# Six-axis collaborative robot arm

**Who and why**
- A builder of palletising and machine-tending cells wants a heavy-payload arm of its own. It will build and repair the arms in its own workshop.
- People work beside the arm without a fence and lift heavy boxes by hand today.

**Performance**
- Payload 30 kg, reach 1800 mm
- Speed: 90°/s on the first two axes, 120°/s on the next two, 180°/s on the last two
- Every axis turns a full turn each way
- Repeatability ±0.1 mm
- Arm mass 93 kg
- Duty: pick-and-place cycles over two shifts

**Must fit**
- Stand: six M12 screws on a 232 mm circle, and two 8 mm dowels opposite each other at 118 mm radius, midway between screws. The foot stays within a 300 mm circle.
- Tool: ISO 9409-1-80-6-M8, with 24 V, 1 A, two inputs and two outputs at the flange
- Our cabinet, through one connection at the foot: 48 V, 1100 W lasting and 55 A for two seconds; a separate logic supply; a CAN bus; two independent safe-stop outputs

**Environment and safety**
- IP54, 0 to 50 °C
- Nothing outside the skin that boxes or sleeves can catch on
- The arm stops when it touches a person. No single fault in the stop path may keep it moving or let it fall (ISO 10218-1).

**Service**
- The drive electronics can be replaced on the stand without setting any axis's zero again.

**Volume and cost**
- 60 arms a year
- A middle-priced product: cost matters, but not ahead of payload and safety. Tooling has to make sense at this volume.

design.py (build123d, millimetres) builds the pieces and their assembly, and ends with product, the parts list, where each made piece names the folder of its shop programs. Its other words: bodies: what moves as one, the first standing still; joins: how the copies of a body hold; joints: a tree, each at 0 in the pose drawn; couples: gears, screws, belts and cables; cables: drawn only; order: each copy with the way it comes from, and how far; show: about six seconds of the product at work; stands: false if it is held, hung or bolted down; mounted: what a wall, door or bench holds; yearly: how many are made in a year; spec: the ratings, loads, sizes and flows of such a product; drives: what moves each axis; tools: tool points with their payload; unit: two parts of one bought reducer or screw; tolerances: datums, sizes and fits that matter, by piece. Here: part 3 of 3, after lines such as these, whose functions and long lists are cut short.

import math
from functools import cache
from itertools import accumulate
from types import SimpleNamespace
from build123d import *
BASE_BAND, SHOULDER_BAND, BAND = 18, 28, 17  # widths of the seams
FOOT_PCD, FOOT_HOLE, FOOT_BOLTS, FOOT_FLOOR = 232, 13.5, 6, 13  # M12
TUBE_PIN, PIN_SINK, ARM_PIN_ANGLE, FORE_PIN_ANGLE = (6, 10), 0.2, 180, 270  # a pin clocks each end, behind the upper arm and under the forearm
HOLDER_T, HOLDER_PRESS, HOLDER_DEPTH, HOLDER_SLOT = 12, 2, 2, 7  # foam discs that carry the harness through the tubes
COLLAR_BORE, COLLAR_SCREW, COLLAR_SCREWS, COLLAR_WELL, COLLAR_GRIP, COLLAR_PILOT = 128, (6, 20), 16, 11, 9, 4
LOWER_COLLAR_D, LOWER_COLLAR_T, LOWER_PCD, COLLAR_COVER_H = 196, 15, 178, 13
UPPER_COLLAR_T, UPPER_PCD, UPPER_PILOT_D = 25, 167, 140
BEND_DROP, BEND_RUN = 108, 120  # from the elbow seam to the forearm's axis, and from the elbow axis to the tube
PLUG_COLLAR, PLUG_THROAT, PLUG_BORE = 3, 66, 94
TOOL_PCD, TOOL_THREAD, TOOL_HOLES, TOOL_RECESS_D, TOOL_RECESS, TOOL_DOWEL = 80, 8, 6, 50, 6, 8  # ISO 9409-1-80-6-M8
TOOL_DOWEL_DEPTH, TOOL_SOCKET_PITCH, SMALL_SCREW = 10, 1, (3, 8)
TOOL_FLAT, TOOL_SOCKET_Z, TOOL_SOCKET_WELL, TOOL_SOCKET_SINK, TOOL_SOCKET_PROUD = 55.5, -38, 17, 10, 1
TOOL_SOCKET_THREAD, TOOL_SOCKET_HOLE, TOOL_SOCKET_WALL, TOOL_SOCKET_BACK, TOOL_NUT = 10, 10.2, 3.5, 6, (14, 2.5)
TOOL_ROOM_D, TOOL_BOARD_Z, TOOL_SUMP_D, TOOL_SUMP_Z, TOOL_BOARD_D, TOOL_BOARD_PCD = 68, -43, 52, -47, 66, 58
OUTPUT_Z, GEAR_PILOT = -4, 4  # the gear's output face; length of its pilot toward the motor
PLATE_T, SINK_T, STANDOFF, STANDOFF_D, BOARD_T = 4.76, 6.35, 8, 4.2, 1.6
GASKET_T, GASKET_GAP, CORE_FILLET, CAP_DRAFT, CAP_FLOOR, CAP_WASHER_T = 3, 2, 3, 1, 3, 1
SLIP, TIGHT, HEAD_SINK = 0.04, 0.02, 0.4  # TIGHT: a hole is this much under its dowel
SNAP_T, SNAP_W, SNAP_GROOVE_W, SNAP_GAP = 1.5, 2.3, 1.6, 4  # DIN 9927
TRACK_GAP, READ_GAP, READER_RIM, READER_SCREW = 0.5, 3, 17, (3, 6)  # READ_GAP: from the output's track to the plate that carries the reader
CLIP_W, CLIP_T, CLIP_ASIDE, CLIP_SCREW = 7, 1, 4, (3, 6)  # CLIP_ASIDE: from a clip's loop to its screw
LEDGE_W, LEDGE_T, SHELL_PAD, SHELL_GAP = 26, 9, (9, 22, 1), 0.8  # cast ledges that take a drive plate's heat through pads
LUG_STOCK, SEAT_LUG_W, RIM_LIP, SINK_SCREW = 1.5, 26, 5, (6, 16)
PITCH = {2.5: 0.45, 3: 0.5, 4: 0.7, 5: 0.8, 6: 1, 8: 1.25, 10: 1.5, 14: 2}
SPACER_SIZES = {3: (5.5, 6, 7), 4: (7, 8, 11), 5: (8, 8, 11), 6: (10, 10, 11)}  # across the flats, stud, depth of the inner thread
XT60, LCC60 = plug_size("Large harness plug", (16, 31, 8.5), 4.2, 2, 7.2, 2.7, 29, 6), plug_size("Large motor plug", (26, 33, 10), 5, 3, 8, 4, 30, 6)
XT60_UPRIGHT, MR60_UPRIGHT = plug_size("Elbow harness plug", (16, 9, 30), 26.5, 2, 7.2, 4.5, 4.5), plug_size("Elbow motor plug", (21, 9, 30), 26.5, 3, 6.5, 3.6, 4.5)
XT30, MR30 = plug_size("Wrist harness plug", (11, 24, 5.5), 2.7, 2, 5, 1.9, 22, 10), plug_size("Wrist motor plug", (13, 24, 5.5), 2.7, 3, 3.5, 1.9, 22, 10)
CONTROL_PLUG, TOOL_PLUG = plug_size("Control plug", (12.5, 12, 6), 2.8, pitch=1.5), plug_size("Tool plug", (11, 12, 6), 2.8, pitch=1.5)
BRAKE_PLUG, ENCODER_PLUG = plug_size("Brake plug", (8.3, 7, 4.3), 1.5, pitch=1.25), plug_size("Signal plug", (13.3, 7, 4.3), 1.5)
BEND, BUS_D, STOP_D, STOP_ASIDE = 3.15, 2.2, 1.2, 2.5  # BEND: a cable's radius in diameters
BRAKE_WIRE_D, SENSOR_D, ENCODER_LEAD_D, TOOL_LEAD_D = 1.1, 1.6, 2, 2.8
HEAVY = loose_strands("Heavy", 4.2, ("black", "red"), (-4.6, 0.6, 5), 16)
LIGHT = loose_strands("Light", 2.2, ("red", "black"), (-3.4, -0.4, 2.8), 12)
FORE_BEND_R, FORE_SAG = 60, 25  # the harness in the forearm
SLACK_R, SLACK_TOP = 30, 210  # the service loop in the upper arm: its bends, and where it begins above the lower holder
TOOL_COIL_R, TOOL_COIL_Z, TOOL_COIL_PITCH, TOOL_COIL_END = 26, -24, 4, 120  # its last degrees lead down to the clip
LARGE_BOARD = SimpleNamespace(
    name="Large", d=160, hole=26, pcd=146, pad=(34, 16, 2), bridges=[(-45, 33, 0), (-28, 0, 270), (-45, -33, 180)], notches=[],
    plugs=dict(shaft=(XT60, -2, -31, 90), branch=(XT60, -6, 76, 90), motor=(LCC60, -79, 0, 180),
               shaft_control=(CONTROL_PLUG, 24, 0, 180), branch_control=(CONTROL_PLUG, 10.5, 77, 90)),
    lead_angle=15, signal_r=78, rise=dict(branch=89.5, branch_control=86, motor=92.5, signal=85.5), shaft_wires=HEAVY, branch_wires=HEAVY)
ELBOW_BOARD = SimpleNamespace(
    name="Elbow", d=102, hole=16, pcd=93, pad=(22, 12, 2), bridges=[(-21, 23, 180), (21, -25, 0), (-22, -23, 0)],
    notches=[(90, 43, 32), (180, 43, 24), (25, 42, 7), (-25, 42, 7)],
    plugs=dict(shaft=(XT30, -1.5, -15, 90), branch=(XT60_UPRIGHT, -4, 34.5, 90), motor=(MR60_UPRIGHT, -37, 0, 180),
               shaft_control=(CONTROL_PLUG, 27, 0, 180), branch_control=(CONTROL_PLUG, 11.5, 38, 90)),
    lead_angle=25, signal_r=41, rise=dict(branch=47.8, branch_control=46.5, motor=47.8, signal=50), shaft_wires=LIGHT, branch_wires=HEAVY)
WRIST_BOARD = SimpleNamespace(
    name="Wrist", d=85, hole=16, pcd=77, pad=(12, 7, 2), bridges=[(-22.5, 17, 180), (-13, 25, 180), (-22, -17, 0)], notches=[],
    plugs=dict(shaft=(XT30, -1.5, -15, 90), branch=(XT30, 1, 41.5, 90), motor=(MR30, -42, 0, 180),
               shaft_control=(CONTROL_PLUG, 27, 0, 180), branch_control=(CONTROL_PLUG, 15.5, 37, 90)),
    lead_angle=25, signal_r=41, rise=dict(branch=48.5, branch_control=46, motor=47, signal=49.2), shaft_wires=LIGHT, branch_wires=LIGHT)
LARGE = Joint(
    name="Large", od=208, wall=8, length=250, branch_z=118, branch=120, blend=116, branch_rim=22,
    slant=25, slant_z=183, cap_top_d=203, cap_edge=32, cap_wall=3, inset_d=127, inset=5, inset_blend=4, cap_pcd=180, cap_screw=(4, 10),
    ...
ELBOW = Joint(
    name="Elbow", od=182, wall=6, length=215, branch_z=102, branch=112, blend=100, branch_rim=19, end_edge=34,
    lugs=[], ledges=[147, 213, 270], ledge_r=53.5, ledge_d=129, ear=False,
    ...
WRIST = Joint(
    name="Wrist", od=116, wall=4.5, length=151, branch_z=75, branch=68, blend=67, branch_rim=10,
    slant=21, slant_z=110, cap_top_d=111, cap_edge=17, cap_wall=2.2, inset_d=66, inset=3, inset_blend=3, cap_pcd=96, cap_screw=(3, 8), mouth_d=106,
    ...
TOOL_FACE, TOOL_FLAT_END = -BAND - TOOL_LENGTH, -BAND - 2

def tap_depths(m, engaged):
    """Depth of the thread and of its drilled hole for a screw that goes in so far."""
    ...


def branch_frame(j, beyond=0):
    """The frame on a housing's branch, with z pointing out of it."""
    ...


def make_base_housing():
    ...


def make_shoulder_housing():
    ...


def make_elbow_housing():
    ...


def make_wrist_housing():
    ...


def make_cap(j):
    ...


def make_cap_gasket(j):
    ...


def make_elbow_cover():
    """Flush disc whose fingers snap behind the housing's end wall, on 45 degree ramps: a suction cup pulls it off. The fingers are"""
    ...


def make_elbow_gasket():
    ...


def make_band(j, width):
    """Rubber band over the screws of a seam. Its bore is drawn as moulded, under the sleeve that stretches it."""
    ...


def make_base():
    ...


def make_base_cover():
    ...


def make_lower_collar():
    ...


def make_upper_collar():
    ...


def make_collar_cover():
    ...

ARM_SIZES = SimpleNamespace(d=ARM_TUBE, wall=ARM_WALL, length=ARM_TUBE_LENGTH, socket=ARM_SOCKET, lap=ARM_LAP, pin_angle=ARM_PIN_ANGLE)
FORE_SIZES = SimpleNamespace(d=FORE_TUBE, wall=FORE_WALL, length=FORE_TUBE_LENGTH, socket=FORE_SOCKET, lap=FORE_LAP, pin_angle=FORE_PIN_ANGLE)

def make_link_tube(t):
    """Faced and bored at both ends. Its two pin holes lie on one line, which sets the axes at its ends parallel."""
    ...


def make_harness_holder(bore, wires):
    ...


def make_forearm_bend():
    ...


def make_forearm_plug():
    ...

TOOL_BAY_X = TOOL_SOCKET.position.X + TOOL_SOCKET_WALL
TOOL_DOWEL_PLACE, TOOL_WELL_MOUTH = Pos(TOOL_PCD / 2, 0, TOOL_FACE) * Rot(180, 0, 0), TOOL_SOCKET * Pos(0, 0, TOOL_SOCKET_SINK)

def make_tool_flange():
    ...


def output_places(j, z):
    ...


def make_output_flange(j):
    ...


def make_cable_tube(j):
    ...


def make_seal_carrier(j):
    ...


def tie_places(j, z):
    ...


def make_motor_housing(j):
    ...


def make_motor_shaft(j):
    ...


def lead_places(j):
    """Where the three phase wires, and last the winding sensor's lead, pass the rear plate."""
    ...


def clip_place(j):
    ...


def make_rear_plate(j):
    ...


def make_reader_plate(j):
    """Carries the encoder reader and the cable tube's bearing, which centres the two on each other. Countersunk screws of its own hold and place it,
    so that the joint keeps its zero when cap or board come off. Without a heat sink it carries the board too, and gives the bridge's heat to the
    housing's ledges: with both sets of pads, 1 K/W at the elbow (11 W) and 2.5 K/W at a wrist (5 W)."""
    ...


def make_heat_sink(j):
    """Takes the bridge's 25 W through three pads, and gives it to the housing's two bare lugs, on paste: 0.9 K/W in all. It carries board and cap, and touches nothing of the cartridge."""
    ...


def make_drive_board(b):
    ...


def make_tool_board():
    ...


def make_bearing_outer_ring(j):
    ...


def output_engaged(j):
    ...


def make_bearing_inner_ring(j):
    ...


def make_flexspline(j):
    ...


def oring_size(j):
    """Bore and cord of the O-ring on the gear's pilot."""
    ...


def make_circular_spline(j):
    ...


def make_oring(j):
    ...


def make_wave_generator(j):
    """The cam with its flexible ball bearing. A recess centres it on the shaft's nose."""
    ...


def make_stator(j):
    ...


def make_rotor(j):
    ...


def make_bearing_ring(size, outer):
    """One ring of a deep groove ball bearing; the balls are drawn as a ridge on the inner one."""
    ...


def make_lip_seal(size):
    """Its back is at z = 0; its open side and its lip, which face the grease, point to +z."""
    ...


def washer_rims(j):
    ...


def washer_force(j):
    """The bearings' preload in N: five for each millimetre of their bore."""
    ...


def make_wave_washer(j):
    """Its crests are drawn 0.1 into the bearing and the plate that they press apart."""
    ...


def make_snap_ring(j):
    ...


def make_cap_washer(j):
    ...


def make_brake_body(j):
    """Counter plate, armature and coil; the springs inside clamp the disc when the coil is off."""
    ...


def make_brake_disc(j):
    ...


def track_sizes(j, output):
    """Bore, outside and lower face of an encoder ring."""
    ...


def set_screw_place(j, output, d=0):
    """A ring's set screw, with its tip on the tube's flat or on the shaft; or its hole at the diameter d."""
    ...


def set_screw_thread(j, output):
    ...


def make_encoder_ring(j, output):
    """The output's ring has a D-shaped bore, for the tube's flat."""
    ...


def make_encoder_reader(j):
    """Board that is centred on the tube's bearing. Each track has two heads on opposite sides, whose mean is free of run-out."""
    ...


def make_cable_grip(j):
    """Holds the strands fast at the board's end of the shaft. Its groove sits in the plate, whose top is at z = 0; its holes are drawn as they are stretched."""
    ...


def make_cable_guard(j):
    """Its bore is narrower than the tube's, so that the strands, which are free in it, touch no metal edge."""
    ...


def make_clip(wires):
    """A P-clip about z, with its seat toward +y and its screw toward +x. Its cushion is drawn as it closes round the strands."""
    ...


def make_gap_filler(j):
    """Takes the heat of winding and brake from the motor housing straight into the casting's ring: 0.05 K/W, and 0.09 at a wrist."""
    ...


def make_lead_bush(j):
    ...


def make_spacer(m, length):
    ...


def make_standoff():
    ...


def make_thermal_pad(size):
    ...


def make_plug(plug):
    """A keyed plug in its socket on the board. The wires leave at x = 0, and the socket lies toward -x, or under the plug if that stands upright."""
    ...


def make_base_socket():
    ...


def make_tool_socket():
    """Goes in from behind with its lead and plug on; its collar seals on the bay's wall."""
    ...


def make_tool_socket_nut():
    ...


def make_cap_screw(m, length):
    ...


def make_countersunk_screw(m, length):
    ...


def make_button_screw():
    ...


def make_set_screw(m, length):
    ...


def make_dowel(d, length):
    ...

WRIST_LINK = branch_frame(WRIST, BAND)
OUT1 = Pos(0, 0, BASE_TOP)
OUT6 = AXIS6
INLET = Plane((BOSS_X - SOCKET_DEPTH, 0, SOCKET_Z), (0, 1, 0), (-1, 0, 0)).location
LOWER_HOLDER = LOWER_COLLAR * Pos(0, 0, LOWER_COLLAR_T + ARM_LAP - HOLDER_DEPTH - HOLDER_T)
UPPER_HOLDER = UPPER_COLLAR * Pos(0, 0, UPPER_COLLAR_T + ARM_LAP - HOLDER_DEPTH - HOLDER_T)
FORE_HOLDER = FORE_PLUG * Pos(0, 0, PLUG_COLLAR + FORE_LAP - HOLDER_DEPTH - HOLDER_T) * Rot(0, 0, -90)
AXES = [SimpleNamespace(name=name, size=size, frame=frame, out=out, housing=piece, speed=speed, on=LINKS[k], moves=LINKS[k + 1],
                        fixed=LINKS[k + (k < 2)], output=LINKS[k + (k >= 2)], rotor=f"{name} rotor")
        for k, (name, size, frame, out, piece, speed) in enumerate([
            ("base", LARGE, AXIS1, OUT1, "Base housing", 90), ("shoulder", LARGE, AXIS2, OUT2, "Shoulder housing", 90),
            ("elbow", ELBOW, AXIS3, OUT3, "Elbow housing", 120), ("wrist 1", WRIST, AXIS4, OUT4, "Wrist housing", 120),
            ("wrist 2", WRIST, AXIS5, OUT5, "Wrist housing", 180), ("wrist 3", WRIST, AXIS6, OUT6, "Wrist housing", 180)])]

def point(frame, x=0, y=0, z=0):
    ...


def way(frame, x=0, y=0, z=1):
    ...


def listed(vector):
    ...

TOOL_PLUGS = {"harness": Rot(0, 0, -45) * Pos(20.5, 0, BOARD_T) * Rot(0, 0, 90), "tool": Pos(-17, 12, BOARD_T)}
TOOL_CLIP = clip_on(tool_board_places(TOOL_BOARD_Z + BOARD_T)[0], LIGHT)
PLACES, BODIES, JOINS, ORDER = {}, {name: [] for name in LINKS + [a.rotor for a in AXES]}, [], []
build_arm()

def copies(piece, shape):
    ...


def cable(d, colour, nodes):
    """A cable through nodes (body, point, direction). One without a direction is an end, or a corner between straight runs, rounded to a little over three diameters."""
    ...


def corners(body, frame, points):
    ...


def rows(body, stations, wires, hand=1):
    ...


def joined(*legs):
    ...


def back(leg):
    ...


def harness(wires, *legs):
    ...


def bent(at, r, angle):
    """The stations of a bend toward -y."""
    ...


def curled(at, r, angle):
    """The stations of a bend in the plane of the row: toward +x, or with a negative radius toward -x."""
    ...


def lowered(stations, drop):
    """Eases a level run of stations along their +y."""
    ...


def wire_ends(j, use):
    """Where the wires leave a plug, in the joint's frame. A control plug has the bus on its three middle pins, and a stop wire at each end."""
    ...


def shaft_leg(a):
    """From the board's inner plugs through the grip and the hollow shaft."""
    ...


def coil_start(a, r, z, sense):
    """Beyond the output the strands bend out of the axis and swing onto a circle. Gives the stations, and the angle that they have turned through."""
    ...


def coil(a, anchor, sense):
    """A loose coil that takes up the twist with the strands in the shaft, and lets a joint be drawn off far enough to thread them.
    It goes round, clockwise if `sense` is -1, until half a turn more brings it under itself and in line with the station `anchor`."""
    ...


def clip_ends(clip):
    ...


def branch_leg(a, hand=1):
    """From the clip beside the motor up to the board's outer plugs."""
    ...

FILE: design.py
def branch_entry(a, hand=1):
    """In along the branch's axis, and up to the clip."""
    j, wires, clip = a.size, a.size.board.branch_wires, clip_place(a.size)
    upright = a.frame * clip * Pos(0, 0, clip.position.Z - j.branch_z - 1.5 * wires.bend)
    return joined(rows(a.fixed, [*bent(upright, 1.5 * wires.bend, -90)[::-1], upright], wires, hand), branch_leg(a, hand))


def holder_ends(holder):
    return [holder * Pos(0, 0, HOLDER_T), holder]


def upper_arm_run(shoulder, elbow):
    """Nothing turns here. Between the two holders the row makes half a turn and an S, whose slack lets the elbow stand off the tube while its clip is closed."""
    top = LOWER_HOLDER * Pos(0, 0, HOLDER_T + SLACK_TOP)
    span = (UPPER_HOLDER.position - top.position).length
    half_turn = [top * Pos(0, 0, span * k / 4) * Rot(0, 0, 45 * k) for k in (3, 2, 1)]
    loop = [top, *bent(top, SLACK_R, 90)]
    loop += bent(loop[-1], -SLACK_R, -180)
    loop += [loop[-1] * Pos(0, 0, -2 * SLACK_R)]
    loop += bent(loop[-1], SLACK_R, 180)
    loop += bent(loop[-1], -SLACK_R, -90)
    lower = joined(rows("upper arm", half_turn + loop + holder_ends(LOWER_HOLDER), HEAVY, -1), branch_entry(shoulder, -1))
    return harness(HEAVY, back(lower), rows("upper arm", holder_ends(UPPER_HOLDER), HEAVY), branch_entry(elbow))


def forearm_run(elbow, wrist):
    """The strands hang slack through the forearm, which takes up the elbow's twist."""
    start = elbow.frame * Pos(0, 0, FORE_BEND_R - BEND_DROP)
    corner = curled(start, -FORE_BEND_R, 90)
    sag = corner[-1] * Pos(0, FORE_SAG, -(FORE_HOLDER.position - corner[-1].position).length / 2)
    beyond_holder = FORE_HOLDER * Pos(0, 0, -2 * HOLDER_T) * Rot(0, 0, 45)
    return harness(LIGHT, shaft_leg(elbow), rows("forearm", [start, *corner, sag, *holder_ends(FORE_HOLDER), beyond_holder], LIGHT), branch_entry(wrist))


def tool_run(a):
    """Only the bus and a thin return go on to the tool board. Their coil of a turn and a half is long enough to plug in with the flange off."""
    stations, swing = coil_start(a, TOOL_COIL_R, TOOL_COIL_Z, -1)
    turns, clip = 720 - swing - TOOL_COIL_END, clip_ends(a.frame * TOOL_CLIP)
    stations += lowered([stations[-1], *curled(stations[-1], -TOOL_COIL_R, turns)], TOOL_COIL_PITCH * turns / 360)[1:]
    _, ground, bus, _, _ = joined(shaft_leg(a), rows(a.output, stations + clip, LIGHT))
    plug = a.frame * Pos(0, 0, TOOL_BOARD_Z) * TOOL_PLUGS["harness"]
    end = lambda pin: (a.output, point(plug, 0, pin * TOOL_PLUG.pitch, TOOL_PLUG.wire_z), way(plug, -1, 0, 0))
    return [cable(STOP_D, "black", [*ground, end(1.5)]), cable(BUS_D, "violet", [*bus, end(-0.5)])]


def tool_lead():
    """From the tool socket in a loop over the board, long enough to plug in before the board goes down."""
    x, y, z = point(Pos(0, 0, TOOL_BOARD_Z) * TOOL_PLUGS["tool"], z=ENCODER_PLUG.wire_z)
    back_x, over, r = TOOL_BAY_X + TOOL_SOCKET_BACK, TOOL_SOCKET_Z + 5, 9
    nodes = [((back_x, 0, TOOL_SOCKET_Z), (1, 0, 0)), ((0, y - 2 * r, over), (1, 0, 0)), ((r, y - r, over), (0, 1, 0)), ((0, y, over - 2.5), (-1, 0, -0.3)), ((x, y, z), (-1, 0, 0))]
    return cable(TOOL_LEAD_D, "grey", [("tool end", point(OUT6, *p), way(OUT6, *along).normalized()) for p, along in nodes])


def joint_leads(a):
    """Three phases, the winding sensor's pair, the brake's two wires and the encoder cable, each round the board's edge or through its notch into its plug."""
    j, b, leads = a.size, a.size.board, []
    for hole, end, colour in zip(lead_places(j), wire_ends(j, "motor")[::-1], ("brown", "grey", "blue")):
        (x, y, _), loop = hole.position, -b.rise["motor"]
        step_out = [(x, y, j.rear_end + 3.5 * j.phase_wire), (loop, end.Y, j.plate_z - 4)] * (j.lead_r != b.rise["motor"])
        leads.append(cable(j.phase_wire, colour, corners(a.fixed, a.frame, [(x, y, j.winding_end), *step_out, (loop, end.Y, end.Z), end])))
    z, brake_z, loop, pitch = j.board_z + BOARD_T + BRAKE_PLUG.wire_z, j.rear_end + 0.7 * j.brake_t, b.rise["signal"], BRAKE_PLUG.pitch
    up_to_plug = lambda side, y, *way_out: corners(a.fixed, a.frame * Rot(0, 0, side * b.lead_angle), [(r, y, h) for r, h in (*way_out, (loop, z), (b.signal_r, z))])
    leads.append(cable(SENSOR_D, "green", up_to_plug(-1, -pitch, (j.lead_r, j.winding_end), (j.lead_r, j.rear_end + 7), (loop, j.plate_z - 4))))
    leads += [cable(BRAKE_WIRE_D, colour, up_to_plug(-1, pin * pitch, (j.brake_d / 2, brake_z), (loop, brake_z))) for pin, colour in ((0.5, "orange"), (1.5, "white"))]
    reader = j.plate_z - 1.5
    return leads + [cable(ENCODER_LEAD_D, "grey", up_to_plug(1, 0, ((j.track_d + READER_RIM) / 2, reader), (loop, reader)))]


def all_cables():
    base, shoulder, elbow, wrist1, wrist2, wrist3 = AXES
    coiled = lambda a, beyond, sense: harness(a.size.board.shaft_wires, shaft_leg(a), coil(a, beyond.frame * clip_place(beyond.size), sense), branch_leg(beyond))
    return [*harness(HEAVY, shaft_leg(base), coil(base, INLET, 1), rows("foot", [INLET], HEAVY)), *coiled(shoulder, base, 1),
            *upper_arm_run(shoulder, elbow), *forearm_run(elbow, wrist1), *coiled(wrist1, wrist2, 1), *coiled(wrist2, wrist3, -1),
            *tool_run(wrist3), tool_lead(), *(lead for a in AXES for lead in joint_leads(a))]


# ---------------------------------------------------------------- the list of pieces
YELLOW, BLACK, BLACK_RUBBER = "#f2dc00 paint", "#1b1b1c paint", "black rubber"
CAST, BAR, SHEET = "aluminium A356", "aluminium 6061-T6", "aluminium 5052-H32"  # the castings are in temper T6


def made(name, material, finish, **more):
    return {name: {"folder": name.lower().replace(" ", "_"), "material": material, "finish": finish, **more}}


def bought(name, what, material, finish, grams, **more):
    return {name: {"bought": what, "material": material, "finish": finish, "grams": grams, **more}}


def screws(name, size, standard="ISO4762"):
    """Class 12.9 (10.9 if countersunk or button head), set with thread lock; the caps' screws go in dry, for the ABS."""
    return {name: {"bought": f"{standard} M{size[0]}x{size[1]}"}}


def threads(m, places, depth, male=False):
    return [{"male": male, "d": m, "pitch": PITCH[m], "from": listed(at.position), "to": listed(point(at, z=-depth))} for at in places]


def spacer_piece(name, m, length):
    flats, stud, depth = SPACER_SIZES[m]
    return bought(name, f"hexagon spacer M{m} x {length}, male and female", BAR, "aluminium", round(0.0023 * flats**2 * length, 1),
                  threads=threads(m, [Location()], stud, True) + threads(m, [Pos(0, 0, length)], depth))


def plug_piece(plug, kind, colour, grams):
    return bought(plug.piece, f"keyed plug and board socket, {kind}", "PA6", f"{colour} plastic", grams)


def clip_piece(wires, grams):
    return bought(f"{wires.name} harness clip", f"P-clip with rubber cushion, loop {wires.loop} x {CLIP_W}, for M{CLIP_SCREW[0]}", "stainless steel 304", BLACK_RUBBER, grams)


def socket_thread(male, start, end):
    return [{"male": male, "d": TOOL_SOCKET_THREAD, "pitch": TOOL_SOCKET_PITCH, "from": [0, 0, start], "to": [0, 0, end]}]

def joint_pieces(j):
    n, g, steel, wires = j.name, j.grams, "bearing steel 100Cr6", j.board.shaft_wires
    # Gear sets, bolt circles and diameters are those of the CSG-2UH units; the through bore is made to order.
    # The large and the elbow's unit are ordered with a wider roller circle than the stock one's: 144 with rollers of 12 (C 66 kN), and the 119 of size 50.
    # At full stretch with the payload the base's bearing takes 1050 N m, 1530 at the shoulder's peak torque, and 1580 if the shoulder's brake falls at speed.
    # The elbow's takes 710 N m at the base's peak torque, and 500 if the base's brake falls.
    gear = f"hollow strain wave reducer, size {j.gear}, ratio {j.ratio}, with crossed roller output bearing {j.rollers[0]} for {j.tilt_nm} N m of tilt"
    motor = f"frameless servo motor {j.stator_d} x {j.stack}, 48 V, {j.motor_nm} N m, {j.motor_kt} N m/A, with a PT1000 in the winding"
    brake = f"spring-applied brake {j.brake_nm} N m, 48 V, {j.brake_d} x {j.brake_t}"
    encoder = f"dual absolute magnetic encoder {j.track_d}, 20 bit output and 17 bit motor, two heads a track, 5 V"
    by = lambda size: " x ".join(map(str, size))
    pieces = {
        **made(f"{n} output flange", "aluminium 7075-T6", "aluminium"), **made(f"{n} cable tube", "alloy steel 42CrMo4", "blackened steel"),
        **made(f"{n} motor housing", BAR, "aluminium"), **made(f"{n} motor shaft", "alloy steel 42CrMo4", "steel"),
        **made(f"{n} seal carrier", BAR, "aluminium"), **made(f"{n} rear plate", BAR, "aluminium"), **made(f"{n} drive plate", BAR, "aluminium"),
        **bought(f"{n} output bearing outer ring", gear, steel, "steel", g["outer"]),
        **bought(f"{n} output bearing inner ring", gear, steel, "steel", g["inner"],
                 threads=threads(j.output_screw[0], output_places(j, OUTPUT_Z), tap_depths(j.output_screw[0], output_engaged(j))[0])),
        **bought(f"{n} flexspline", gear, "alloy steel 42CrMo4", "steel", g["flex"]),
        **bought(f"{n} circular spline", gear, "ductile iron", "blackened steel", g["spline"],
                 threads=threads(j.tie_bolt[0], tie_places(j, j.gear_end), j.gear_end - j.gear_seat)),
        **bought(f"{n} wave generator", gear, steel, "steel", g["wave"]),
        **bought(f"{n} motor stator", motor, "electrical steel M270-35A", "copper", g["stator"]),
        **bought(f"{n} motor rotor", motor, "steel C45", "dark grey paint", g["rotor"]),
        **bought(f"{n} brake", brake, "steel C45", "zinc steel", g["brake"]), **bought(f"{n} brake disc", brake, "steel C45", "blackened steel", g["disc"]),
        **bought(f"{n} encoder reader", encoder, "FR4", "green plastic", round(j.track_d / 4)),
        **bought(f"{n} shaft seal", f"rotary shaft seal {by(j.shaft_seal)}", "rubber FKM", "brown rubber", round(j.shaft_seal[1] / 5)),
        **bought(f"{n} tube seal", f"rotary shaft seal {by(j.tube_seal)}", "rubber FKM", "brown rubber", j.tube_seal[2]),
        **bought(f"{n} output seal", f"rotary shaft seal {by(j.lip_seal)}", "rubber NBR", BLACK_RUBBER, round(j.lip_seal[1] / 3)),
        **bought(f"{n} wave washer", f"wave spring washer for bearing {j.bearings[1]}, strip {j.washer[0]}, {j.washer[1]} waves, free height {j.spring_gap + j.washer[2]:g}, "
                 f"{washer_force(j)} N at {j.spring_gap:g}", "spring steel", "blackened steel", round(0.066 * j.washer[0] * sum(washer_rims(j)) / 2, 1), flexible=True),
        **bought(f"{n} snap ring", f"snap ring DIN 9927 for a shaft of {j.front_bearing[0]}, {SNAP_T} thick", "spring steel", "blackened steel",
                 round(j.snap_groove / 11.5, 1), flexible=True),
        **bought(f"{n} cable grip", f"slit multi-hole cable grommet with groove, for a double-D hole {by(j.grip)} in a plate of {j.grip_web}, "
                 f"cables of {', '.join(str(s.d) for s in wires.strands)}", "rubber EPDM", BLACK_RUBBER, round(j.grip[0]**2 * (j.grip_web + 4) / 1250, 1)),
        **bought(f"{n} cable guard", f"flanged cable bush with rounded mouths, {by(j.guard[:2])} x {OUTPUT_Z - j.web_z}", "PA6", "white plastic", round(j.guard[0]**2 / 200, 1)),
        **bought(f"{n} gap filler", "two-part thermal gap filler, 3.5 W/mK, poured", "silicone", "pink rubber", round(j.motor_d * (j.ring_end - j.gear_end) / 210, 1)),
        **bought(f"{n} lead bush", f"insulating grommet for a {j.phase_wire} wire", "silicone", "white rubber", round(j.phase_wire / 20, 2)),
        **bought(f"{n} thermal pad", f"thermal gap pad {by(j.board.pad)}, 5 W/mK", "silicone", "pink rubber", round(math.prod(j.board.pad) / 330, 1)),
        **spacer_piece(f"{n} spacer", j.plate_screw[0], j.spacer),
        f"{n} gear O-ring": {"bought": "ORING {:g}x{:g}".format(*oring_size(j))}, f"{n} dowel": {"bought": "ISO2338 {}x{}".format(*j.dowel)},
        **screws(f"{n} gear screw", j.gear_screw), **screws(f"{n} output screw", j.output_screw), **screws(f"{n} wave generator screw", j.wave_screw),
        **made(f"{n} drive board", "FR4", "green plastic"), **screws(f"{n} plate screw", j.plate_screw, "ISO10642"), **screws(f"{n} ring screw", j.set_screw, "ISO4026"),
        **screws(f"{n} tie bolt", j.tie_bolt), **screws(f"{n} brake screw", j.brake_screw), **screws(f"{n} seam screw", j.seam_screw, "ISO10642"),
        **screws(f"{n} carrier screw", j.carrier_screw)}
    for end, number, size in zip(("front", "rear", "tube"), j.bearings, (j.front_bearing, j.rear_bearing, j.tube_bearing)):
        for part, share in (("inner", 0.55), ("outer", 0.45)):
            pieces |= bought(f"{n} {end} bearing {part} ring", f"ball bearing {number}-2RS, {by(size)}", steel, "steel", round(share * g[end]))
    for track, output in (("motor", False), ("output", True)):
        bore, outside, _ = track_sizes(j, output)
        pieces |= bought(f"{n} {track} encoder ring", encoder, "stainless steel 430", "dark grey paint", round(0.006 * (outside**2 - bore**2) * j.track_h),
                         threads=threads(j.set_screw[0], [set_screw_place(j, output, outside)], set_screw_thread(j, output)))
    for post in sorted({post for _, post in j.lugs if post}):
        pieces |= spacer_piece(f"{n} post {post}", j.lug_m, post)
    if j.sink_d:
        pieces |= {**made(f"{n} encoder plate", SHEET, "aluminium"), **screws(f"{n} drive plate screw", SINK_SCREW)}
    if j is not ELBOW:
        pieces |= {
            **made(f"{n} cap", "ABS", "#1b1b1c plastic"), **made(f"{n} cap gasket", "foam", "black foam"), **screws(f"{n} cap screw", j.cap_screw),
            **bought(f"{n} cap washer", f"sealing ring DIN 7603 A {j.cap_screw[0]} x {2 * j.cap_screw[0]} x {CAP_WASHER_T}", "PA6", "black plastic", 0.04)}
    return pieces


def fit(size, d, z, frame=Location()):
    return {"at": listed(point(frame, d / 2, 0, z)), "size": size}


def sleeve_fit(j, frame=Location()):
    return fit("H7", j.spigot_d, 2 - j.spigot, frame)


def spigot_fit(j):
    return fit("h7", j.spigot_d - SLIP, 2 - j.spigot)


def gear_fit(j):
    return fit("H7", j.gear_d, j.gear_seat - 2)


# Each spigot is drawn under its bore, and both are held away from that clearance.
FITS = {
    "Base": [sleeve_fit(LARGE, OUT1)], "Base housing": [gear_fit(LARGE), sleeve_fit(LARGE, branch_frame(LARGE, SHOULDER_BAND))],
    "Shoulder housing": [gear_fit(LARGE), fit("H7", LOWER_COLLAR_D, -2, branch_frame(LARGE))], "Lower collar": [fit("h7", LOWER_COLLAR_D - SLIP, 2)],
    "Elbow housing": [gear_fit(ELBOW), fit("H7", UPPER_PILOT_D, -2, branch_frame(ELBOW))], "Upper collar": [fit("h7", UPPER_PILOT_D - SLIP, -2)],
    "Forearm bend": [sleeve_fit(ELBOW)], "Forearm plug": [spigot_fit(WRIST)],
    "Wrist housing": [gear_fit(WRIST), sleeve_fit(WRIST, WRIST_LINK)],
    "Tool flange": [sleeve_fit(WRIST), fit("H7", TOOL_RECESS_D, TOOL_FACE + TOOL_RECESS / 2), fit("H7", TOOL_DOWEL, -TOOL_DOWEL_DEPTH / 2, TOOL_DOWEL_PLACE)],
    **{f"{j.name} output flange": [spigot_fit(j)] for j in (LARGE, ELBOW, WRIST)},
    **{f"{j.name} motor shaft": [fit("H8", j.tube_seal[1], j.shaft_end - j.tube_seal[2] / 2), fit("h7", j.tail_d - SLIP, j.shaft_end - 2)] for j in (LARGE, ELBOW, WRIST)}}

PIECES = {
    **made("Base", CAST, YELLOW), **made("Base cover", SHEET, "aluminium"), **made("Base housing", CAST, YELLOW), **made("Shoulder housing", CAST, YELLOW),
    **made("Elbow housing", CAST, YELLOW), **made("Wrist housing", CAST, YELLOW), **made("Forearm bend", CAST, BLACK),
    **made("Upper arm tube", BAR, BLACK), **made("Lower collar", BAR, "aluminium"), **made("Upper collar", BAR, BLACK),
    **made("Forearm tube", BAR, BLACK), **made("Forearm plug", BAR, BLACK), **made("Tool flange", BAR, "aluminium"), **made("Tool board", "FR4", "green plastic"),
    **made("Elbow cover", "acetal (POM)", "#1b1b1c plastic"), **made("Elbow gasket", "foam", "black foam"), **made("Collar cover", "rubber EPDM", BLACK_RUBBER),
    **made("Upper arm harness holder", "foam", "black foam"), **made("Forearm harness holder", "foam", "black foam"),
    **{name: piece for seam_name in ("Base", "Shoulder", "Elbow", "Wrist") for name, piece in made(f"{seam_name} band", "rubber EPDM", BLACK_RUBBER).items()},
    **joint_pieces(LARGE), **joint_pieces(ELBOW), **joint_pieces(WRIST),
    **bought("Base socket", "flange socket with potted wires, 2 power pins 30 A (60 A peak), 5 control pins 3 A, earthed shell, IP67", "brass C360", "brass", 35),
    **bought("Tool socket", "M8 panel socket, rear-mounted, 8 pins, with lead, IP67", "brass C360", "nickel", 9, threads=socket_thread(True, 2 * TOOL_NUT[1], -TOOL_SOCKET_WALL)),
    **bought("Tool socket nut", f"slotted ring nut M{TOOL_SOCKET_THREAD} x {TOOL_SOCKET_PITCH}", "brass C360", "nickel", 1.5, threads=socket_thread(False, TOOL_NUT[1], 0)),
    **clip_piece(HEAVY, 4), **clip_piece(LIGHT, 2.5),
    **bought("Shell pad", "thermal gap pad {} x {} x {}, 5 W/mK".format(*SHELL_PAD), "silicone", "pink rubber", 0.6),
    **plug_piece(XT60, "XT60, 30 A (60 A peak), for 6 mm2", "yellow", 9), **plug_piece(LCC60, "LCC60, 3 poles, 55 A (110 A peak), for 6 mm2", "black", 18),
    **plug_piece(XT60_UPRIGHT, "XT60 upright with angled hood, 30 A (60 A peak), for 6 mm2", "yellow", 9),
    **plug_piece(MR60_UPRIGHT, "MR60 upright with angled hood, 3 poles, 30 A (60 A peak), for 4 mm2", "yellow", 12),
    **plug_piece(XT30, "XT30, 15 A (30 A peak), for 1.5 mm2", "yellow", 3), **plug_piece(MR30, "MR30, 3 poles, 15 A (30 A peak), for 0.75 mm2", "yellow", 4),
    **plug_piece(CONTROL_PLUG, "CLIK-Mate 5 pins, 3 A", "white", 1.2), **plug_piece(BRAKE_PLUG, "JST GH 4 pins", "white", 0.4),
    **plug_piece(ENCODER_PLUG, "JST GH 8 pins", "white", 0.6), **plug_piece(TOOL_PLUG, "CLIK-Mate 4 pins, 3 A", "white", 1),
    **screws("Clip screw", CLIP_SCREW),
    **screws("Collar screw", COLLAR_SCREW), **screws("Reader screw", READER_SCREW), **screws("Board screw", SMALL_SCREW), **screws("Button screw", SMALL_SCREW, "ISO7380"),
    "Clinch standoff": {"bought": f"STANDOFF M{SMALL_SCREW[0]}x{STANDOFF}"}, "Tube pin": {"bought": "ISO2338 {}x{}".format(*TUBE_PIN)}}

if __name__ == "__main__":
    assembly = Compound(children=[
        *copies("Base", make_base()),  # Base
        *copies("Base cover", make_base_cover()),  # Base cover
        *copies("Base socket", make_base_socket()),  # Base socket
        *copies("Base housing", make_base_housing()),  # Base housing
        *copies("Shoulder housing", make_shoulder_housing()),  # Shoulder housing
        *copies("Lower collar", make_lower_collar()),  # Lower collar
        *copies("Collar cover", make_collar_cover()),  # Collar cover
        *copies("Upper arm tube", make_link_tube(ARM_SIZES)),  # Upper arm tube
        *copies("Upper arm harness holder", make_harness_holder(COLLAR_BORE, HEAVY)),  # Upper arm harness holder
        *copies("Tube pin", make_dowel(*TUBE_PIN)),  # Tube pin
        *copies("Upper collar", make_upper_collar()),  # Upper collar
        *copies("Elbow housing", make_elbow_housing()),  # Elbow housing
        *copies("Elbow gasket", make_elbow_gasket()),  # Elbow gasket
        *copies("Elbow cover", make_elbow_cover()),  # Elbow cover
        *copies("Forearm bend", make_forearm_bend()),  # Forearm bend
        *copies("Forearm tube", make_link_tube(FORE_SIZES)),  # Forearm tube
        *copies("Forearm harness holder", make_harness_holder(PLUG_BORE, LIGHT)),  # Forearm harness holder
        *copies("Forearm plug", make_forearm_plug()),  # Forearm plug
        *copies("Wrist housing", make_wrist_housing()),  # Wrist housing
        *copies("Tool flange", make_tool_flange()),  # Tool flange
        *copies("Tool socket", make_tool_socket()),  # Tool socket
        *copies("Tool socket nut", make_tool_socket_nut()),  # Tool socket nut
        *copies("Tool board", make_tool_board()),  # Tool board
        *copies("Tool plug", make_plug(TOOL_PLUG)),  # Tool plug
        *copies("Button screw", make_button_screw()),  # Button screw
        *copies("Base band", make_band(LARGE, BASE_BAND)),  # Base band
        *copies("Shoulder band", make_band(LARGE, SHOULDER_BAND)),  # Shoulder band
        *copies("Elbow band", make_band(ELBOW, BAND)),  # Elbow band
        *copies("Wrist band", make_band(WRIST, BAND)),  # Wrist band
        *copies("Collar screw", make_cap_screw(*COLLAR_SCREW)),  # Collar screw
        *copies("Reader screw", make_cap_screw(*READER_SCREW)),  # Reader screw
        *copies("Board screw", make_cap_screw(*SMALL_SCREW)),  # Board screw
        *copies("Clinch standoff", make_standoff()),  # Clinch standoff
        *copies("Shell pad", make_thermal_pad(SHELL_PAD)),  # Shell pad
        *copies("Heavy harness clip", make_clip(HEAVY)),  # Heavy harness clip
        *copies("Light harness clip", make_clip(LIGHT)),  # Light harness clip
        *copies("Clip screw", make_cap_screw(*CLIP_SCREW)),  # Clip screw
        *copies("Control plug", make_plug(CONTROL_PLUG)),  # Control plug
        *copies("Brake plug", make_plug(BRAKE_PLUG)),  # Brake plug
        *copies("Signal plug", make_plug(ENCODER_PLUG)),  # Signal plug
        *copies("Large output flange", make_output_flange(LARGE)),  # Large output flange
        *copies("Large output bearing outer ring", make_bearing_outer_ring(LARGE)),  # Large output bearing outer ring
        *copies("Large output bearing inner ring", make_bearing_inner_ring(LARGE)),  # Large output bearing inner ring
        *copies("Large flexspline", make_flexspline(LARGE)),  # Large flexspline
        *copies("Large circular spline", make_circular_spline(LARGE)),  # Large circular spline
        *copies("Large wave generator", make_wave_generator(LARGE)),  # Large wave generator
        *copies("Large gear O-ring", make_oring(LARGE)),  # Large gear O-ring
        *copies("Large cable tube", make_cable_tube(LARGE)),  # Large cable tube
        *copies("Large cable grip", make_cable_grip(LARGE)),  # Large cable grip
        *copies("Large cable guard", make_cable_guard(LARGE)),  # Large cable guard
        *copies("Large motor housing", make_motor_housing(LARGE)),  # Large motor housing
        *copies("Large gap filler", make_gap_filler(LARGE)),  # Large gap filler
        *copies("Large seal carrier", make_seal_carrier(LARGE)),  # Large seal carrier
        *copies("Large carrier screw", make_cap_screw(*LARGE.carrier_screw)),  # Large carrier screw
        *copies("Large motor stator", make_stator(LARGE)),  # Large motor stator
        *copies("Large motor rotor", make_rotor(LARGE)),  # Large motor rotor
        *copies("Large motor shaft", make_motor_shaft(LARGE)),  # Large motor shaft
        *copies("Large snap ring", make_snap_ring(LARGE)),  # Large snap ring
        *copies("Large tube seal", make_lip_seal(LARGE.tube_seal)),  # Large tube seal
        *copies("Large tube bearing inner ring", make_bearing_ring(LARGE.tube_bearing, outer=False)),  # Large tube bearing inner ring
        *copies("Large tube bearing outer ring", make_bearing_ring(LARGE.tube_bearing, outer=True)),  # Large tube bearing outer ring
        *copies("Large wave washer", make_wave_washer(LARGE)),  # Large wave washer
        *copies("Large rear plate", make_rear_plate(LARGE)),  # Large rear plate
        *copies("Large brake", make_brake_body(LARGE)),  # Large brake
        *copies("Large brake disc", make_brake_disc(LARGE)),  # Large brake disc
        *copies("Large motor encoder ring", make_encoder_ring(LARGE, output=False)),  # Large motor encoder ring
        *copies("Large output encoder ring", make_encoder_ring(LARGE, output=True)),  # Large output encoder ring
        *copies("Large ring screw", make_set_screw(*LARGE.set_screw)),  # Large ring screw
        *copies("Large encoder reader", make_encoder_reader(LARGE)),  # Large encoder reader
        *copies("Large lead bush", make_lead_bush(LARGE)),  # Large lead bush
        *copies("Large spacer", make_spacer(LARGE.plate_screw[0], LARGE.spacer)),  # Large spacer
        *copies("Large encoder plate", make_reader_plate(LARGE)),  # Large encoder plate
        *copies("Large plate screw", make_countersunk_screw(*LARGE.plate_screw)),  # Large plate screw
        *copies("Large drive plate", make_heat_sink(LARGE)),  # Large drive plate
        *copies("Large drive plate screw", make_cap_screw(*SINK_SCREW)),  # Large drive plate screw
        *copies("Large post 60", make_spacer(LARGE.lug_m, LARGE.lugs[-1][1])),  # Large post 60
        *copies("Large dowel", make_dowel(*LARGE.dowel)),  # Large dowel
        *copies("Large output seal", make_lip_seal(LARGE.lip_seal)),  # Large output seal
        *copies("Large shaft seal", make_lip_seal(LARGE.shaft_seal)),  # Large shaft seal
        *copies("Large front bearing inner ring", make_bearing_ring(LARGE.front_bearing, outer=False)),  # Large front bearing inner ring
        *copies("Large front bearing outer ring", make_bearing_ring(LARGE.front_bearing, outer=True)),  # Large front bearing outer ring
        *copies("Large rear bearing inner ring", make_bearing_ring(LARGE.rear_bearing, outer=False)),  # Large rear bearing inner ring
        *copies("Large rear bearing outer ring", make_bearing_ring(LARGE.rear_bearing, outer=True)),  # Large rear bearing outer ring
        *copies("Large gear screw", make_cap_screw(*LARGE.gear_screw)),  # Large gear screw
        *copies("Large output screw", make_cap_screw(*LARGE.output_screw)),  # Large output screw
        *copies("Large wave generator screw", make_cap_screw(*LARGE.wave_screw)),  # Large wave generator screw
        *copies("Large tie bolt", make_cap_screw(*LARGE.tie_bolt)),  # Large tie bolt
        *copies("Large brake screw", make_cap_screw(*LARGE.brake_screw)),  # Large brake screw
        *copies("Large seam screw", make_countersunk_screw(*LARGE.seam_screw)),  # Large seam screw
        *copies("Large cap", make_cap(LARGE)),  # Large cap
        *copies("Large cap gasket", make_cap_gasket(LARGE)),  # Large cap gasket
        *copies("Large cap washer", make_cap_washer(LARGE)),  # Large cap washer
        *copies("Large cap screw", make_cap_screw(*LARGE.cap_screw)),  # Large cap screw
        *copies("Large drive board", make_drive_board(LARGE_BOARD)),  # Large drive board
        *copies("Large thermal pad", make_thermal_pad(LARGE_BOARD.pad)),  # Large thermal pad
        *copies("Large harness plug", make_plug(XT60)),  # Large harness plug
        *copies("Large motor plug", make_plug(LCC60)),  # Large motor plug
        *copies("Elbow output flange", make_output_flange(ELBOW)),  # Elbow output flange
        *copies("Elbow output bearing outer ring", make_bearing_outer_ring(ELBOW)),  # Elbow output bearing outer ring
        *copies("Elbow output bearing inner ring", make_bearing_inner_ring(ELBOW)),  # Elbow output bearing inner ring
        *copies("Elbow flexspline", make_flexspline(ELBOW)),  # Elbow flexspline
        *copies("Elbow circular spline", make_circular_spline(ELBOW)),  # Elbow circular spline
        *copies("Elbow wave generator", make_wave_generator(ELBOW)),  # Elbow wave generator
        *copies("Elbow gear O-ring", make_oring(ELBOW)),  # Elbow gear O-ring
        *copies("Elbow cable tube", make_cable_tube(ELBOW)),  # Elbow cable tube
        *copies("Elbow cable grip", make_cable_grip(ELBOW)),  # Elbow cable grip
        *copies("Elbow cable guard", make_cable_guard(ELBOW)),  # Elbow cable guard
        *copies("Elbow motor housing", make_motor_housing(ELBOW)),  # Elbow motor housing
        *copies("Elbow gap filler", make_gap_filler(ELBOW)),  # Elbow gap filler
        *copies("Elbow seal carrier", make_seal_carrier(ELBOW)),  # Elbow seal carrier
        *copies("Elbow carrier screw", make_cap_screw(*ELBOW.carrier_screw)),  # Elbow carrier screw
        *copies("Elbow motor stator", make_stator(ELBOW)),  # Elbow motor stator
        *copies("Elbow motor rotor", make_rotor(ELBOW)),  # Elbow motor rotor
        *copies("Elbow motor shaft", make_motor_shaft(ELBOW)),  # Elbow motor shaft
        *copies("Elbow snap ring", make_snap_ring(ELBOW)),  # Elbow snap ring
        *copies("Elbow tube seal", make_lip_seal(ELBOW.tube_seal)),  # Elbow tube seal
        *copies("Elbow tube bearing inner ring", make_bearing_ring(ELBOW.tube_bearing, outer=False)),  # Elbow tube bearing inner ring
        *copies("Elbow tube bearing outer ring", make_bearing_ring(ELBOW.tube_bearing, outer=True)),  # Elbow tube bearing outer ring
        *copies("Elbow wave washer", make_wave_washer(ELBOW)),  # Elbow wave washer
        *copies("Elbow rear plate", make_rear_plate(ELBOW)),  # Elbow rear plate
        *copies("Elbow brake", make_brake_body(ELBOW)),  # Elbow brake
        *copies("Elbow brake disc", make_brake_disc(ELBOW)),  # Elbow brake disc
        *copies("Elbow motor encoder ring", make_encoder_ring(ELBOW, output=False)),  # Elbow motor encoder ring
        *copies("Elbow output encoder ring", make_encoder_ring(ELBOW, output=True)),  # Elbow output encoder ring
        *copies("Elbow ring screw", make_set_screw(*ELBOW.set_screw)),  # Elbow ring screw
        *copies("Elbow encoder reader", make_encoder_reader(ELBOW)),  # Elbow encoder reader
        *copies("Elbow lead bush", make_lead_bush(ELBOW)),  # Elbow lead bush
        *copies("Elbow spacer", make_spacer(ELBOW.plate_screw[0], ELBOW.spacer)),  # Elbow spacer
        *copies("Elbow drive plate", make_reader_plate(ELBOW)),  # Elbow drive plate
        *copies("Elbow plate screw", make_countersunk_screw(*ELBOW.plate_screw)),  # Elbow plate screw
        *copies("Elbow dowel", make_dowel(*ELBOW.dowel)),  # Elbow dowel
        *copies("Elbow output seal", make_lip_seal(ELBOW.lip_seal)),  # Elbow output seal
        *copies("Elbow shaft seal", make_lip_seal(ELBOW.shaft_seal)),  # Elbow shaft seal
        *copies("Elbow front bearing inner ring", make_bearing_ring(ELBOW.front_bearing, outer=False)),  # Elbow front bearing inner ring
        *copies("Elbow front bearing outer ring", make_bearing_ring(ELBOW.front_bearing, outer=True)),  # Elbow front bearing outer ring
        *copies("Elbow rear bearing inner ring", make_bearing_ring(ELBOW.rear_bearing, outer=False)),  # Elbow rear bearing inner ring
        *copies("Elbow rear bearing outer ring", make_bearing_ring(ELBOW.rear_bearing, outer=True)),  # Elbow rear bearing outer ring
        *copies("Elbow gear screw", make_cap_screw(*ELBOW.gear_screw)),  # Elbow gear screw
        *copies("Elbow output screw", make_cap_screw(*ELBOW.output_screw)),  # Elbow output screw
        *copies("Elbow wave generator screw", make_cap_screw(*ELBOW.wave_screw)),  # Elbow wave generator screw
        *copies("Elbow tie bolt", make_cap_screw(*ELBOW.tie_bolt)),  # Elbow tie bolt
        *copies("Elbow brake screw", make_cap_screw(*ELBOW.brake_screw)),  # Elbow brake screw
        *copies("Elbow seam screw", make_countersunk_screw(*ELBOW.seam_screw)),  # Elbow seam screw
        *copies("Elbow drive board", make_drive_board(ELBOW_BOARD)),  # Elbow drive board
        *copies("Elbow thermal pad", make_thermal_pad(ELBOW_BOARD.pad)),  # Elbow thermal pad
        *copies("Elbow harness plug", make_plug(XT60_UPRIGHT)),  # Elbow harness plug
        *copies("Elbow motor plug", make_plug(MR60_UPRIGHT)),  # Elbow motor plug
        *copies("Wrist output flange", make_output_flange(WRIST)),  # Wrist output flange
        *copies("Wrist output bearing outer ring", make_bearing_outer_ring(WRIST)),  # Wrist output bearing outer ring
        *copies("Wrist output bearing inner ring", make_bearing_inner_ring(WRIST)),  # Wrist output bearing inner ring
        *copies("Wrist flexspline", make_flexspline(WRIST)),  # Wrist flexspline
        *copies("Wrist circular spline", make_circular_spline(WRIST)),  # Wrist circular spline
        *copies("Wrist wave generator", make_wave_generator(WRIST)),  # Wrist wave generator
        *copies("Wrist gear O-ring", make_oring(WRIST)),  # Wrist gear O-ring
        *copies("Wrist cable tube", make_cable_tube(WRIST)),  # Wrist cable tube
        *copies("Wrist cable grip", make_cable_grip(WRIST)),  # Wrist cable grip
        *copies("Wrist cable guard", make_cable_guard(WRIST)),  # Wrist cable guard
        *copies("Wrist motor housing", make_motor_housing(WRIST)),  # Wrist motor housing
        *copies("Wrist gap filler", make_gap_filler(WRIST)),  # Wrist gap filler
        *copies("Wrist seal carrier", make_seal_carrier(WRIST)),  # Wrist seal carrier
        *copies("Wrist carrier screw", make_cap_screw(*WRIST.carrier_screw)),  # Wrist carrier screw
        *copies("Wrist motor stator", make_stator(WRIST)),  # Wrist motor stator
        *copies("Wrist motor rotor", make_rotor(WRIST)),  # Wrist motor rotor
        *copies("Wrist motor shaft", make_motor_shaft(WRIST)),  # Wrist motor shaft
        *copies("Wrist snap ring", make_snap_ring(WRIST)),  # Wrist snap ring
        *copies("Wrist tube seal", make_lip_seal(WRIST.tube_seal)),  # Wrist tube seal
        *copies("Wrist tube bearing inner ring", make_bearing_ring(WRIST.tube_bearing, outer=False)),  # Wrist tube bearing inner ring
        *copies("Wrist tube bearing outer ring", make_bearing_ring(WRIST.tube_bearing, outer=True)),  # Wrist tube bearing outer ring
        *copies("Wrist wave washer", make_wave_washer(WRIST)),  # Wrist wave washer
        *copies("Wrist rear plate", make_rear_plate(WRIST)),  # Wrist rear plate
        *copies("Wrist brake", make_brake_body(WRIST)),  # Wrist brake
        *copies("Wrist brake disc", make_brake_disc(WRIST)),  # Wrist brake disc
        *copies("Wrist motor encoder ring", make_encoder_ring(WRIST, output=False)),  # Wrist motor encoder ring
        *copies("Wrist output encoder ring", make_encoder_ring(WRIST, output=True)),  # Wrist output encoder ring
        *copies("Wrist ring screw", make_set_screw(*WRIST.set_screw)),  # Wrist ring screw
        *copies("Wrist encoder reader", make_encoder_reader(WRIST)),  # Wrist encoder reader
        *copies("Wrist lead bush", make_lead_bush(WRIST)),  # Wrist lead bush
        *copies("Wrist spacer", make_spacer(WRIST.plate_screw[0], WRIST.spacer)),  # Wrist spacer
        *copies("Wrist drive plate", make_reader_plate(WRIST)),  # Wrist drive plate
        *copies("Wrist plate screw", make_countersunk_screw(*WRIST.plate_screw)),  # Wrist plate screw
        *copies("Wrist dowel", make_dowel(*WRIST.dowel)),  # Wrist dowel
        *copies("Wrist output seal", make_lip_seal(WRIST.lip_seal)),  # Wrist output seal
        *copies("Wrist shaft seal", make_lip_seal(WRIST.shaft_seal)),  # Wrist shaft seal
        *copies("Wrist front bearing inner ring", make_bearing_ring(WRIST.front_bearing, outer=False)),  # Wrist front bearing inner ring
        *copies("Wrist front bearing outer ring", make_bearing_ring(WRIST.front_bearing, outer=True)),  # Wrist front bearing outer ring
        *copies("Wrist rear bearing inner ring", make_bearing_ring(WRIST.rear_bearing, outer=False)),  # Wrist rear bearing inner ring
        *copies("Wrist rear bearing outer ring", make_bearing_ring(WRIST.rear_bearing, outer=True)),  # Wrist rear bearing outer ring
        *copies("Wrist gear screw", make_cap_screw(*WRIST.gear_screw)),  # Wrist gear screw
        *copies("Wrist output screw", make_cap_screw(*WRIST.output_screw)),  # Wrist output screw
        *copies("Wrist wave generator screw", make_cap_screw(*WRIST.wave_screw)),  # Wrist wave generator screw
        *copies("Wrist tie bolt", make_cap_screw(*WRIST.tie_bolt)),  # Wrist tie bolt
        *copies("Wrist brake screw", make_cap_screw(*WRIST.brake_screw)),  # Wrist brake screw
        *copies("Wrist seam screw", make_countersunk_screw(*WRIST.seam_screw)),  # Wrist seam screw
        *copies("Wrist post 10", make_spacer(WRIST.lug_m, WRIST.lugs[0][1])),  # Wrist post 10
        *copies("Wrist post 35", make_spacer(WRIST.lug_m, WRIST.lugs[-1][1])),  # Wrist post 35
        *copies("Wrist cap", make_cap(WRIST)),  # Wrist cap
        *copies("Wrist cap gasket", make_cap_gasket(WRIST)),  # Wrist cap gasket
        *copies("Wrist cap washer", make_cap_washer(WRIST)),  # Wrist cap washer
        *copies("Wrist cap screw", make_cap_screw(*WRIST.cap_screw)),  # Wrist cap screw
        *copies("Wrist drive board", make_drive_board(WRIST_BOARD)),  # Wrist drive board
        *copies("Wrist thermal pad", make_thermal_pad(WRIST_BOARD.pad)),  # Wrist thermal pad
        *copies("Wrist harness plug", make_plug(XT30)),  # Wrist harness plug
        *copies("Wrist motor plug", make_plug(MR30)),  # Wrist motor plug
    ])

product = {
    "name": "Six-axis collaborative robot arm",
    "yearly": 60,
    "pieces": PIECES,
    "bodies": BODIES,
    "joins": JOINS,
    # The range is the controller's. It also keeps the links apart: with the elbow folded, the wrist would meet the base housing.
    "joints": [*({"name": a.name, "type": "hinge", "on": a.on, "moves": a.moves, "at": listed(a.frame.position), "axis": listed(way(a.frame)), "range": [-360, 360]} for a in AXES),
               *({"name": f"{a.name} motor", "type": "hinge", "on": a.fixed, "moves": a.rotor, "at": listed(point(a.frame, z=a.size.stack_z)), "axis": listed(way(a.frame))} for a in AXES)],
    "couples": [{"follows": f"{a.name} motor", "drive": a.name, "ratio": a.size.ratio * (-1 if a.fixed == a.on else 1), "between": a.gearing, "unit": True} for a in AXES],
    "drives": [{"joint": a.name, "by": a.motor, "rated": a.size.rated, "peak": a.size.peak, "speed": a.speed, "brake": True} for a in AXES],
    "tools": [{"on": "Tool flange-1", "at": listed(point(OUT6, z=TOOL_FACE)), "payload_kg": 30}],
    # +48V, the bridges' rail: from the cabinet through the base socket, and from board to board by the red and black wires. 23 A lasting, and 55 A for
    #   two seconds from the cabinet's capacitors, which lifts the payload at full stretch and speed; the controller plans its moves within that sum.
    #   6 mm2 and XT60 to the elbow, behind the cabinet's 30 A fuse; 1.5 mm2 and XT30 beyond, behind a 15 A fuse on the elbow's board.
    #   The braking resistor lies on the arm's side of the cabinet's contactor. The black wire is the 0 V of all rails; the socket's shell earths the base.
    # The violet bus, three loosely laid cores of 0.14 and 0.25 mm2, runs beside them through all six drive boards to the tool board, and carries:
    #   AUX, 48 V, 0.8 A, fused 2 A, never cut: each board makes 5 V, 0.1 A (encoders) and 3.3 V, 0.15 A (processors) from it,
    #     and the tool board 24 V, 1 A for the tool socket with its two inputs and two outputs (grey lead);
    #   the CAN pair, which the tool board terminates.
    # The two stop lines are wires of their own (0.25 mm2), each from its own output of the cabinet's safety controller, through all six drive boards:
    #   SAFE_A, yellow, 48 V, 1 A, fused 2 A: the only supply of the brake coils and of the gate drivers' 12 V, 0.03 A;
    #   SAFE_B, pink, 48 V, 6 mA: alone enables that 12 V, and closes a second switch in each brake's return.
    #   Either one, lost, kills the gates and closes the brakes with no processor in the way. The cabinet blanks them in turn for 0.3 ms and reads them
    #   back, so a chafe to AUX, to +48V or between the two is found at once, and the other line stops the arm. The boards' switches are tried at each start.
    #   On each board a second processor checks the first against the output encoder and two phase currents, and can open SAFE_B's path.
    # Motors: three phase wires each, from the bridge of the joint's own board: 45 A large (6 mm2), 27 A elbow (4 mm2), 8 A wrist (0.75 mm2), rms,
    #   and for two seconds 63, 43 and 16 A. At top speed their back voltage is 43 V, crest between lines. A green pair brings each winding's PT1000
    #   to the brake's plug; by it and by its own NTC the board lowers the current, and stops the joint before winding or board pass 120 and 90 degrees C.
    # Brakes: orange and white wires, between SAFE_A and the board's two brake switches. Encoders: a grey cable to the same board, which counts and stores the output's turns.
    # The emergency stop is on the cabinet and its pendant. The drives ramp down within their peak torque; after 0.5 s at most, whatever they have done,
    #   the contactor and both stop lines open, and a falling arm feeds none of them. Encoders, bus and gripper stay alive.
    #   To free a person, a key switch gives the stop lines without +48V, and the pendant lifts one brake while its bridge damps the motor.
    # Twist: each strand is free from the grip at its board to the next joint's clip (or the base socket), and lies untwisted in the middle of the range.
    #   That is 0.6 m and more at base and shoulder, 1 m at the elbow and 0.35 m and more at the wrists: 2 % of shear in its skin at 360 degrees.
    "cables": all_cables(),
    "order": ORDER,
    "show": [{"move": {"base": 20, "shoulder": -35, "elbow": -10, "wrist 1": -43, "wrist 3": -180}, "seconds": 1.6},
             {"move": {"base": -20, "shoulder": 5, "elbow": 10, "wrist 1": 17, "wrist 3": 0}, "seconds": 1.5},
             {"move": {"base": -75, "shoulder": -40, "elbow": 35, "wrist 1": -3, "wrist 2": -75, "wrist 3": 185}, "seconds": 1.6},
             {"move": {"base": 0, "shoulder": 0, "elbow": 0, "wrist 1": 0, "wrist 2": 0, "wrist 3": 0}, "seconds": 1.7}],
    "stands": False,
    "mounted": ["Base-1"],
    # The brass socket's flange is sealed as sold; spigots and collars are put together with flange sealant, which is not drawn
    "spec": {"grams": 93000, "volts": 48, "watts": 1100, "ip": 54, "celsius": [0, 50],
             "mates": [["Tool flange-1", f"PCD {TOOL_PCD}"], ["Base-1", f"PCD {FOOT_PCD}"]]},
    "tolerances": {piece: {"features": features} for piece, features in FITS.items()},
}
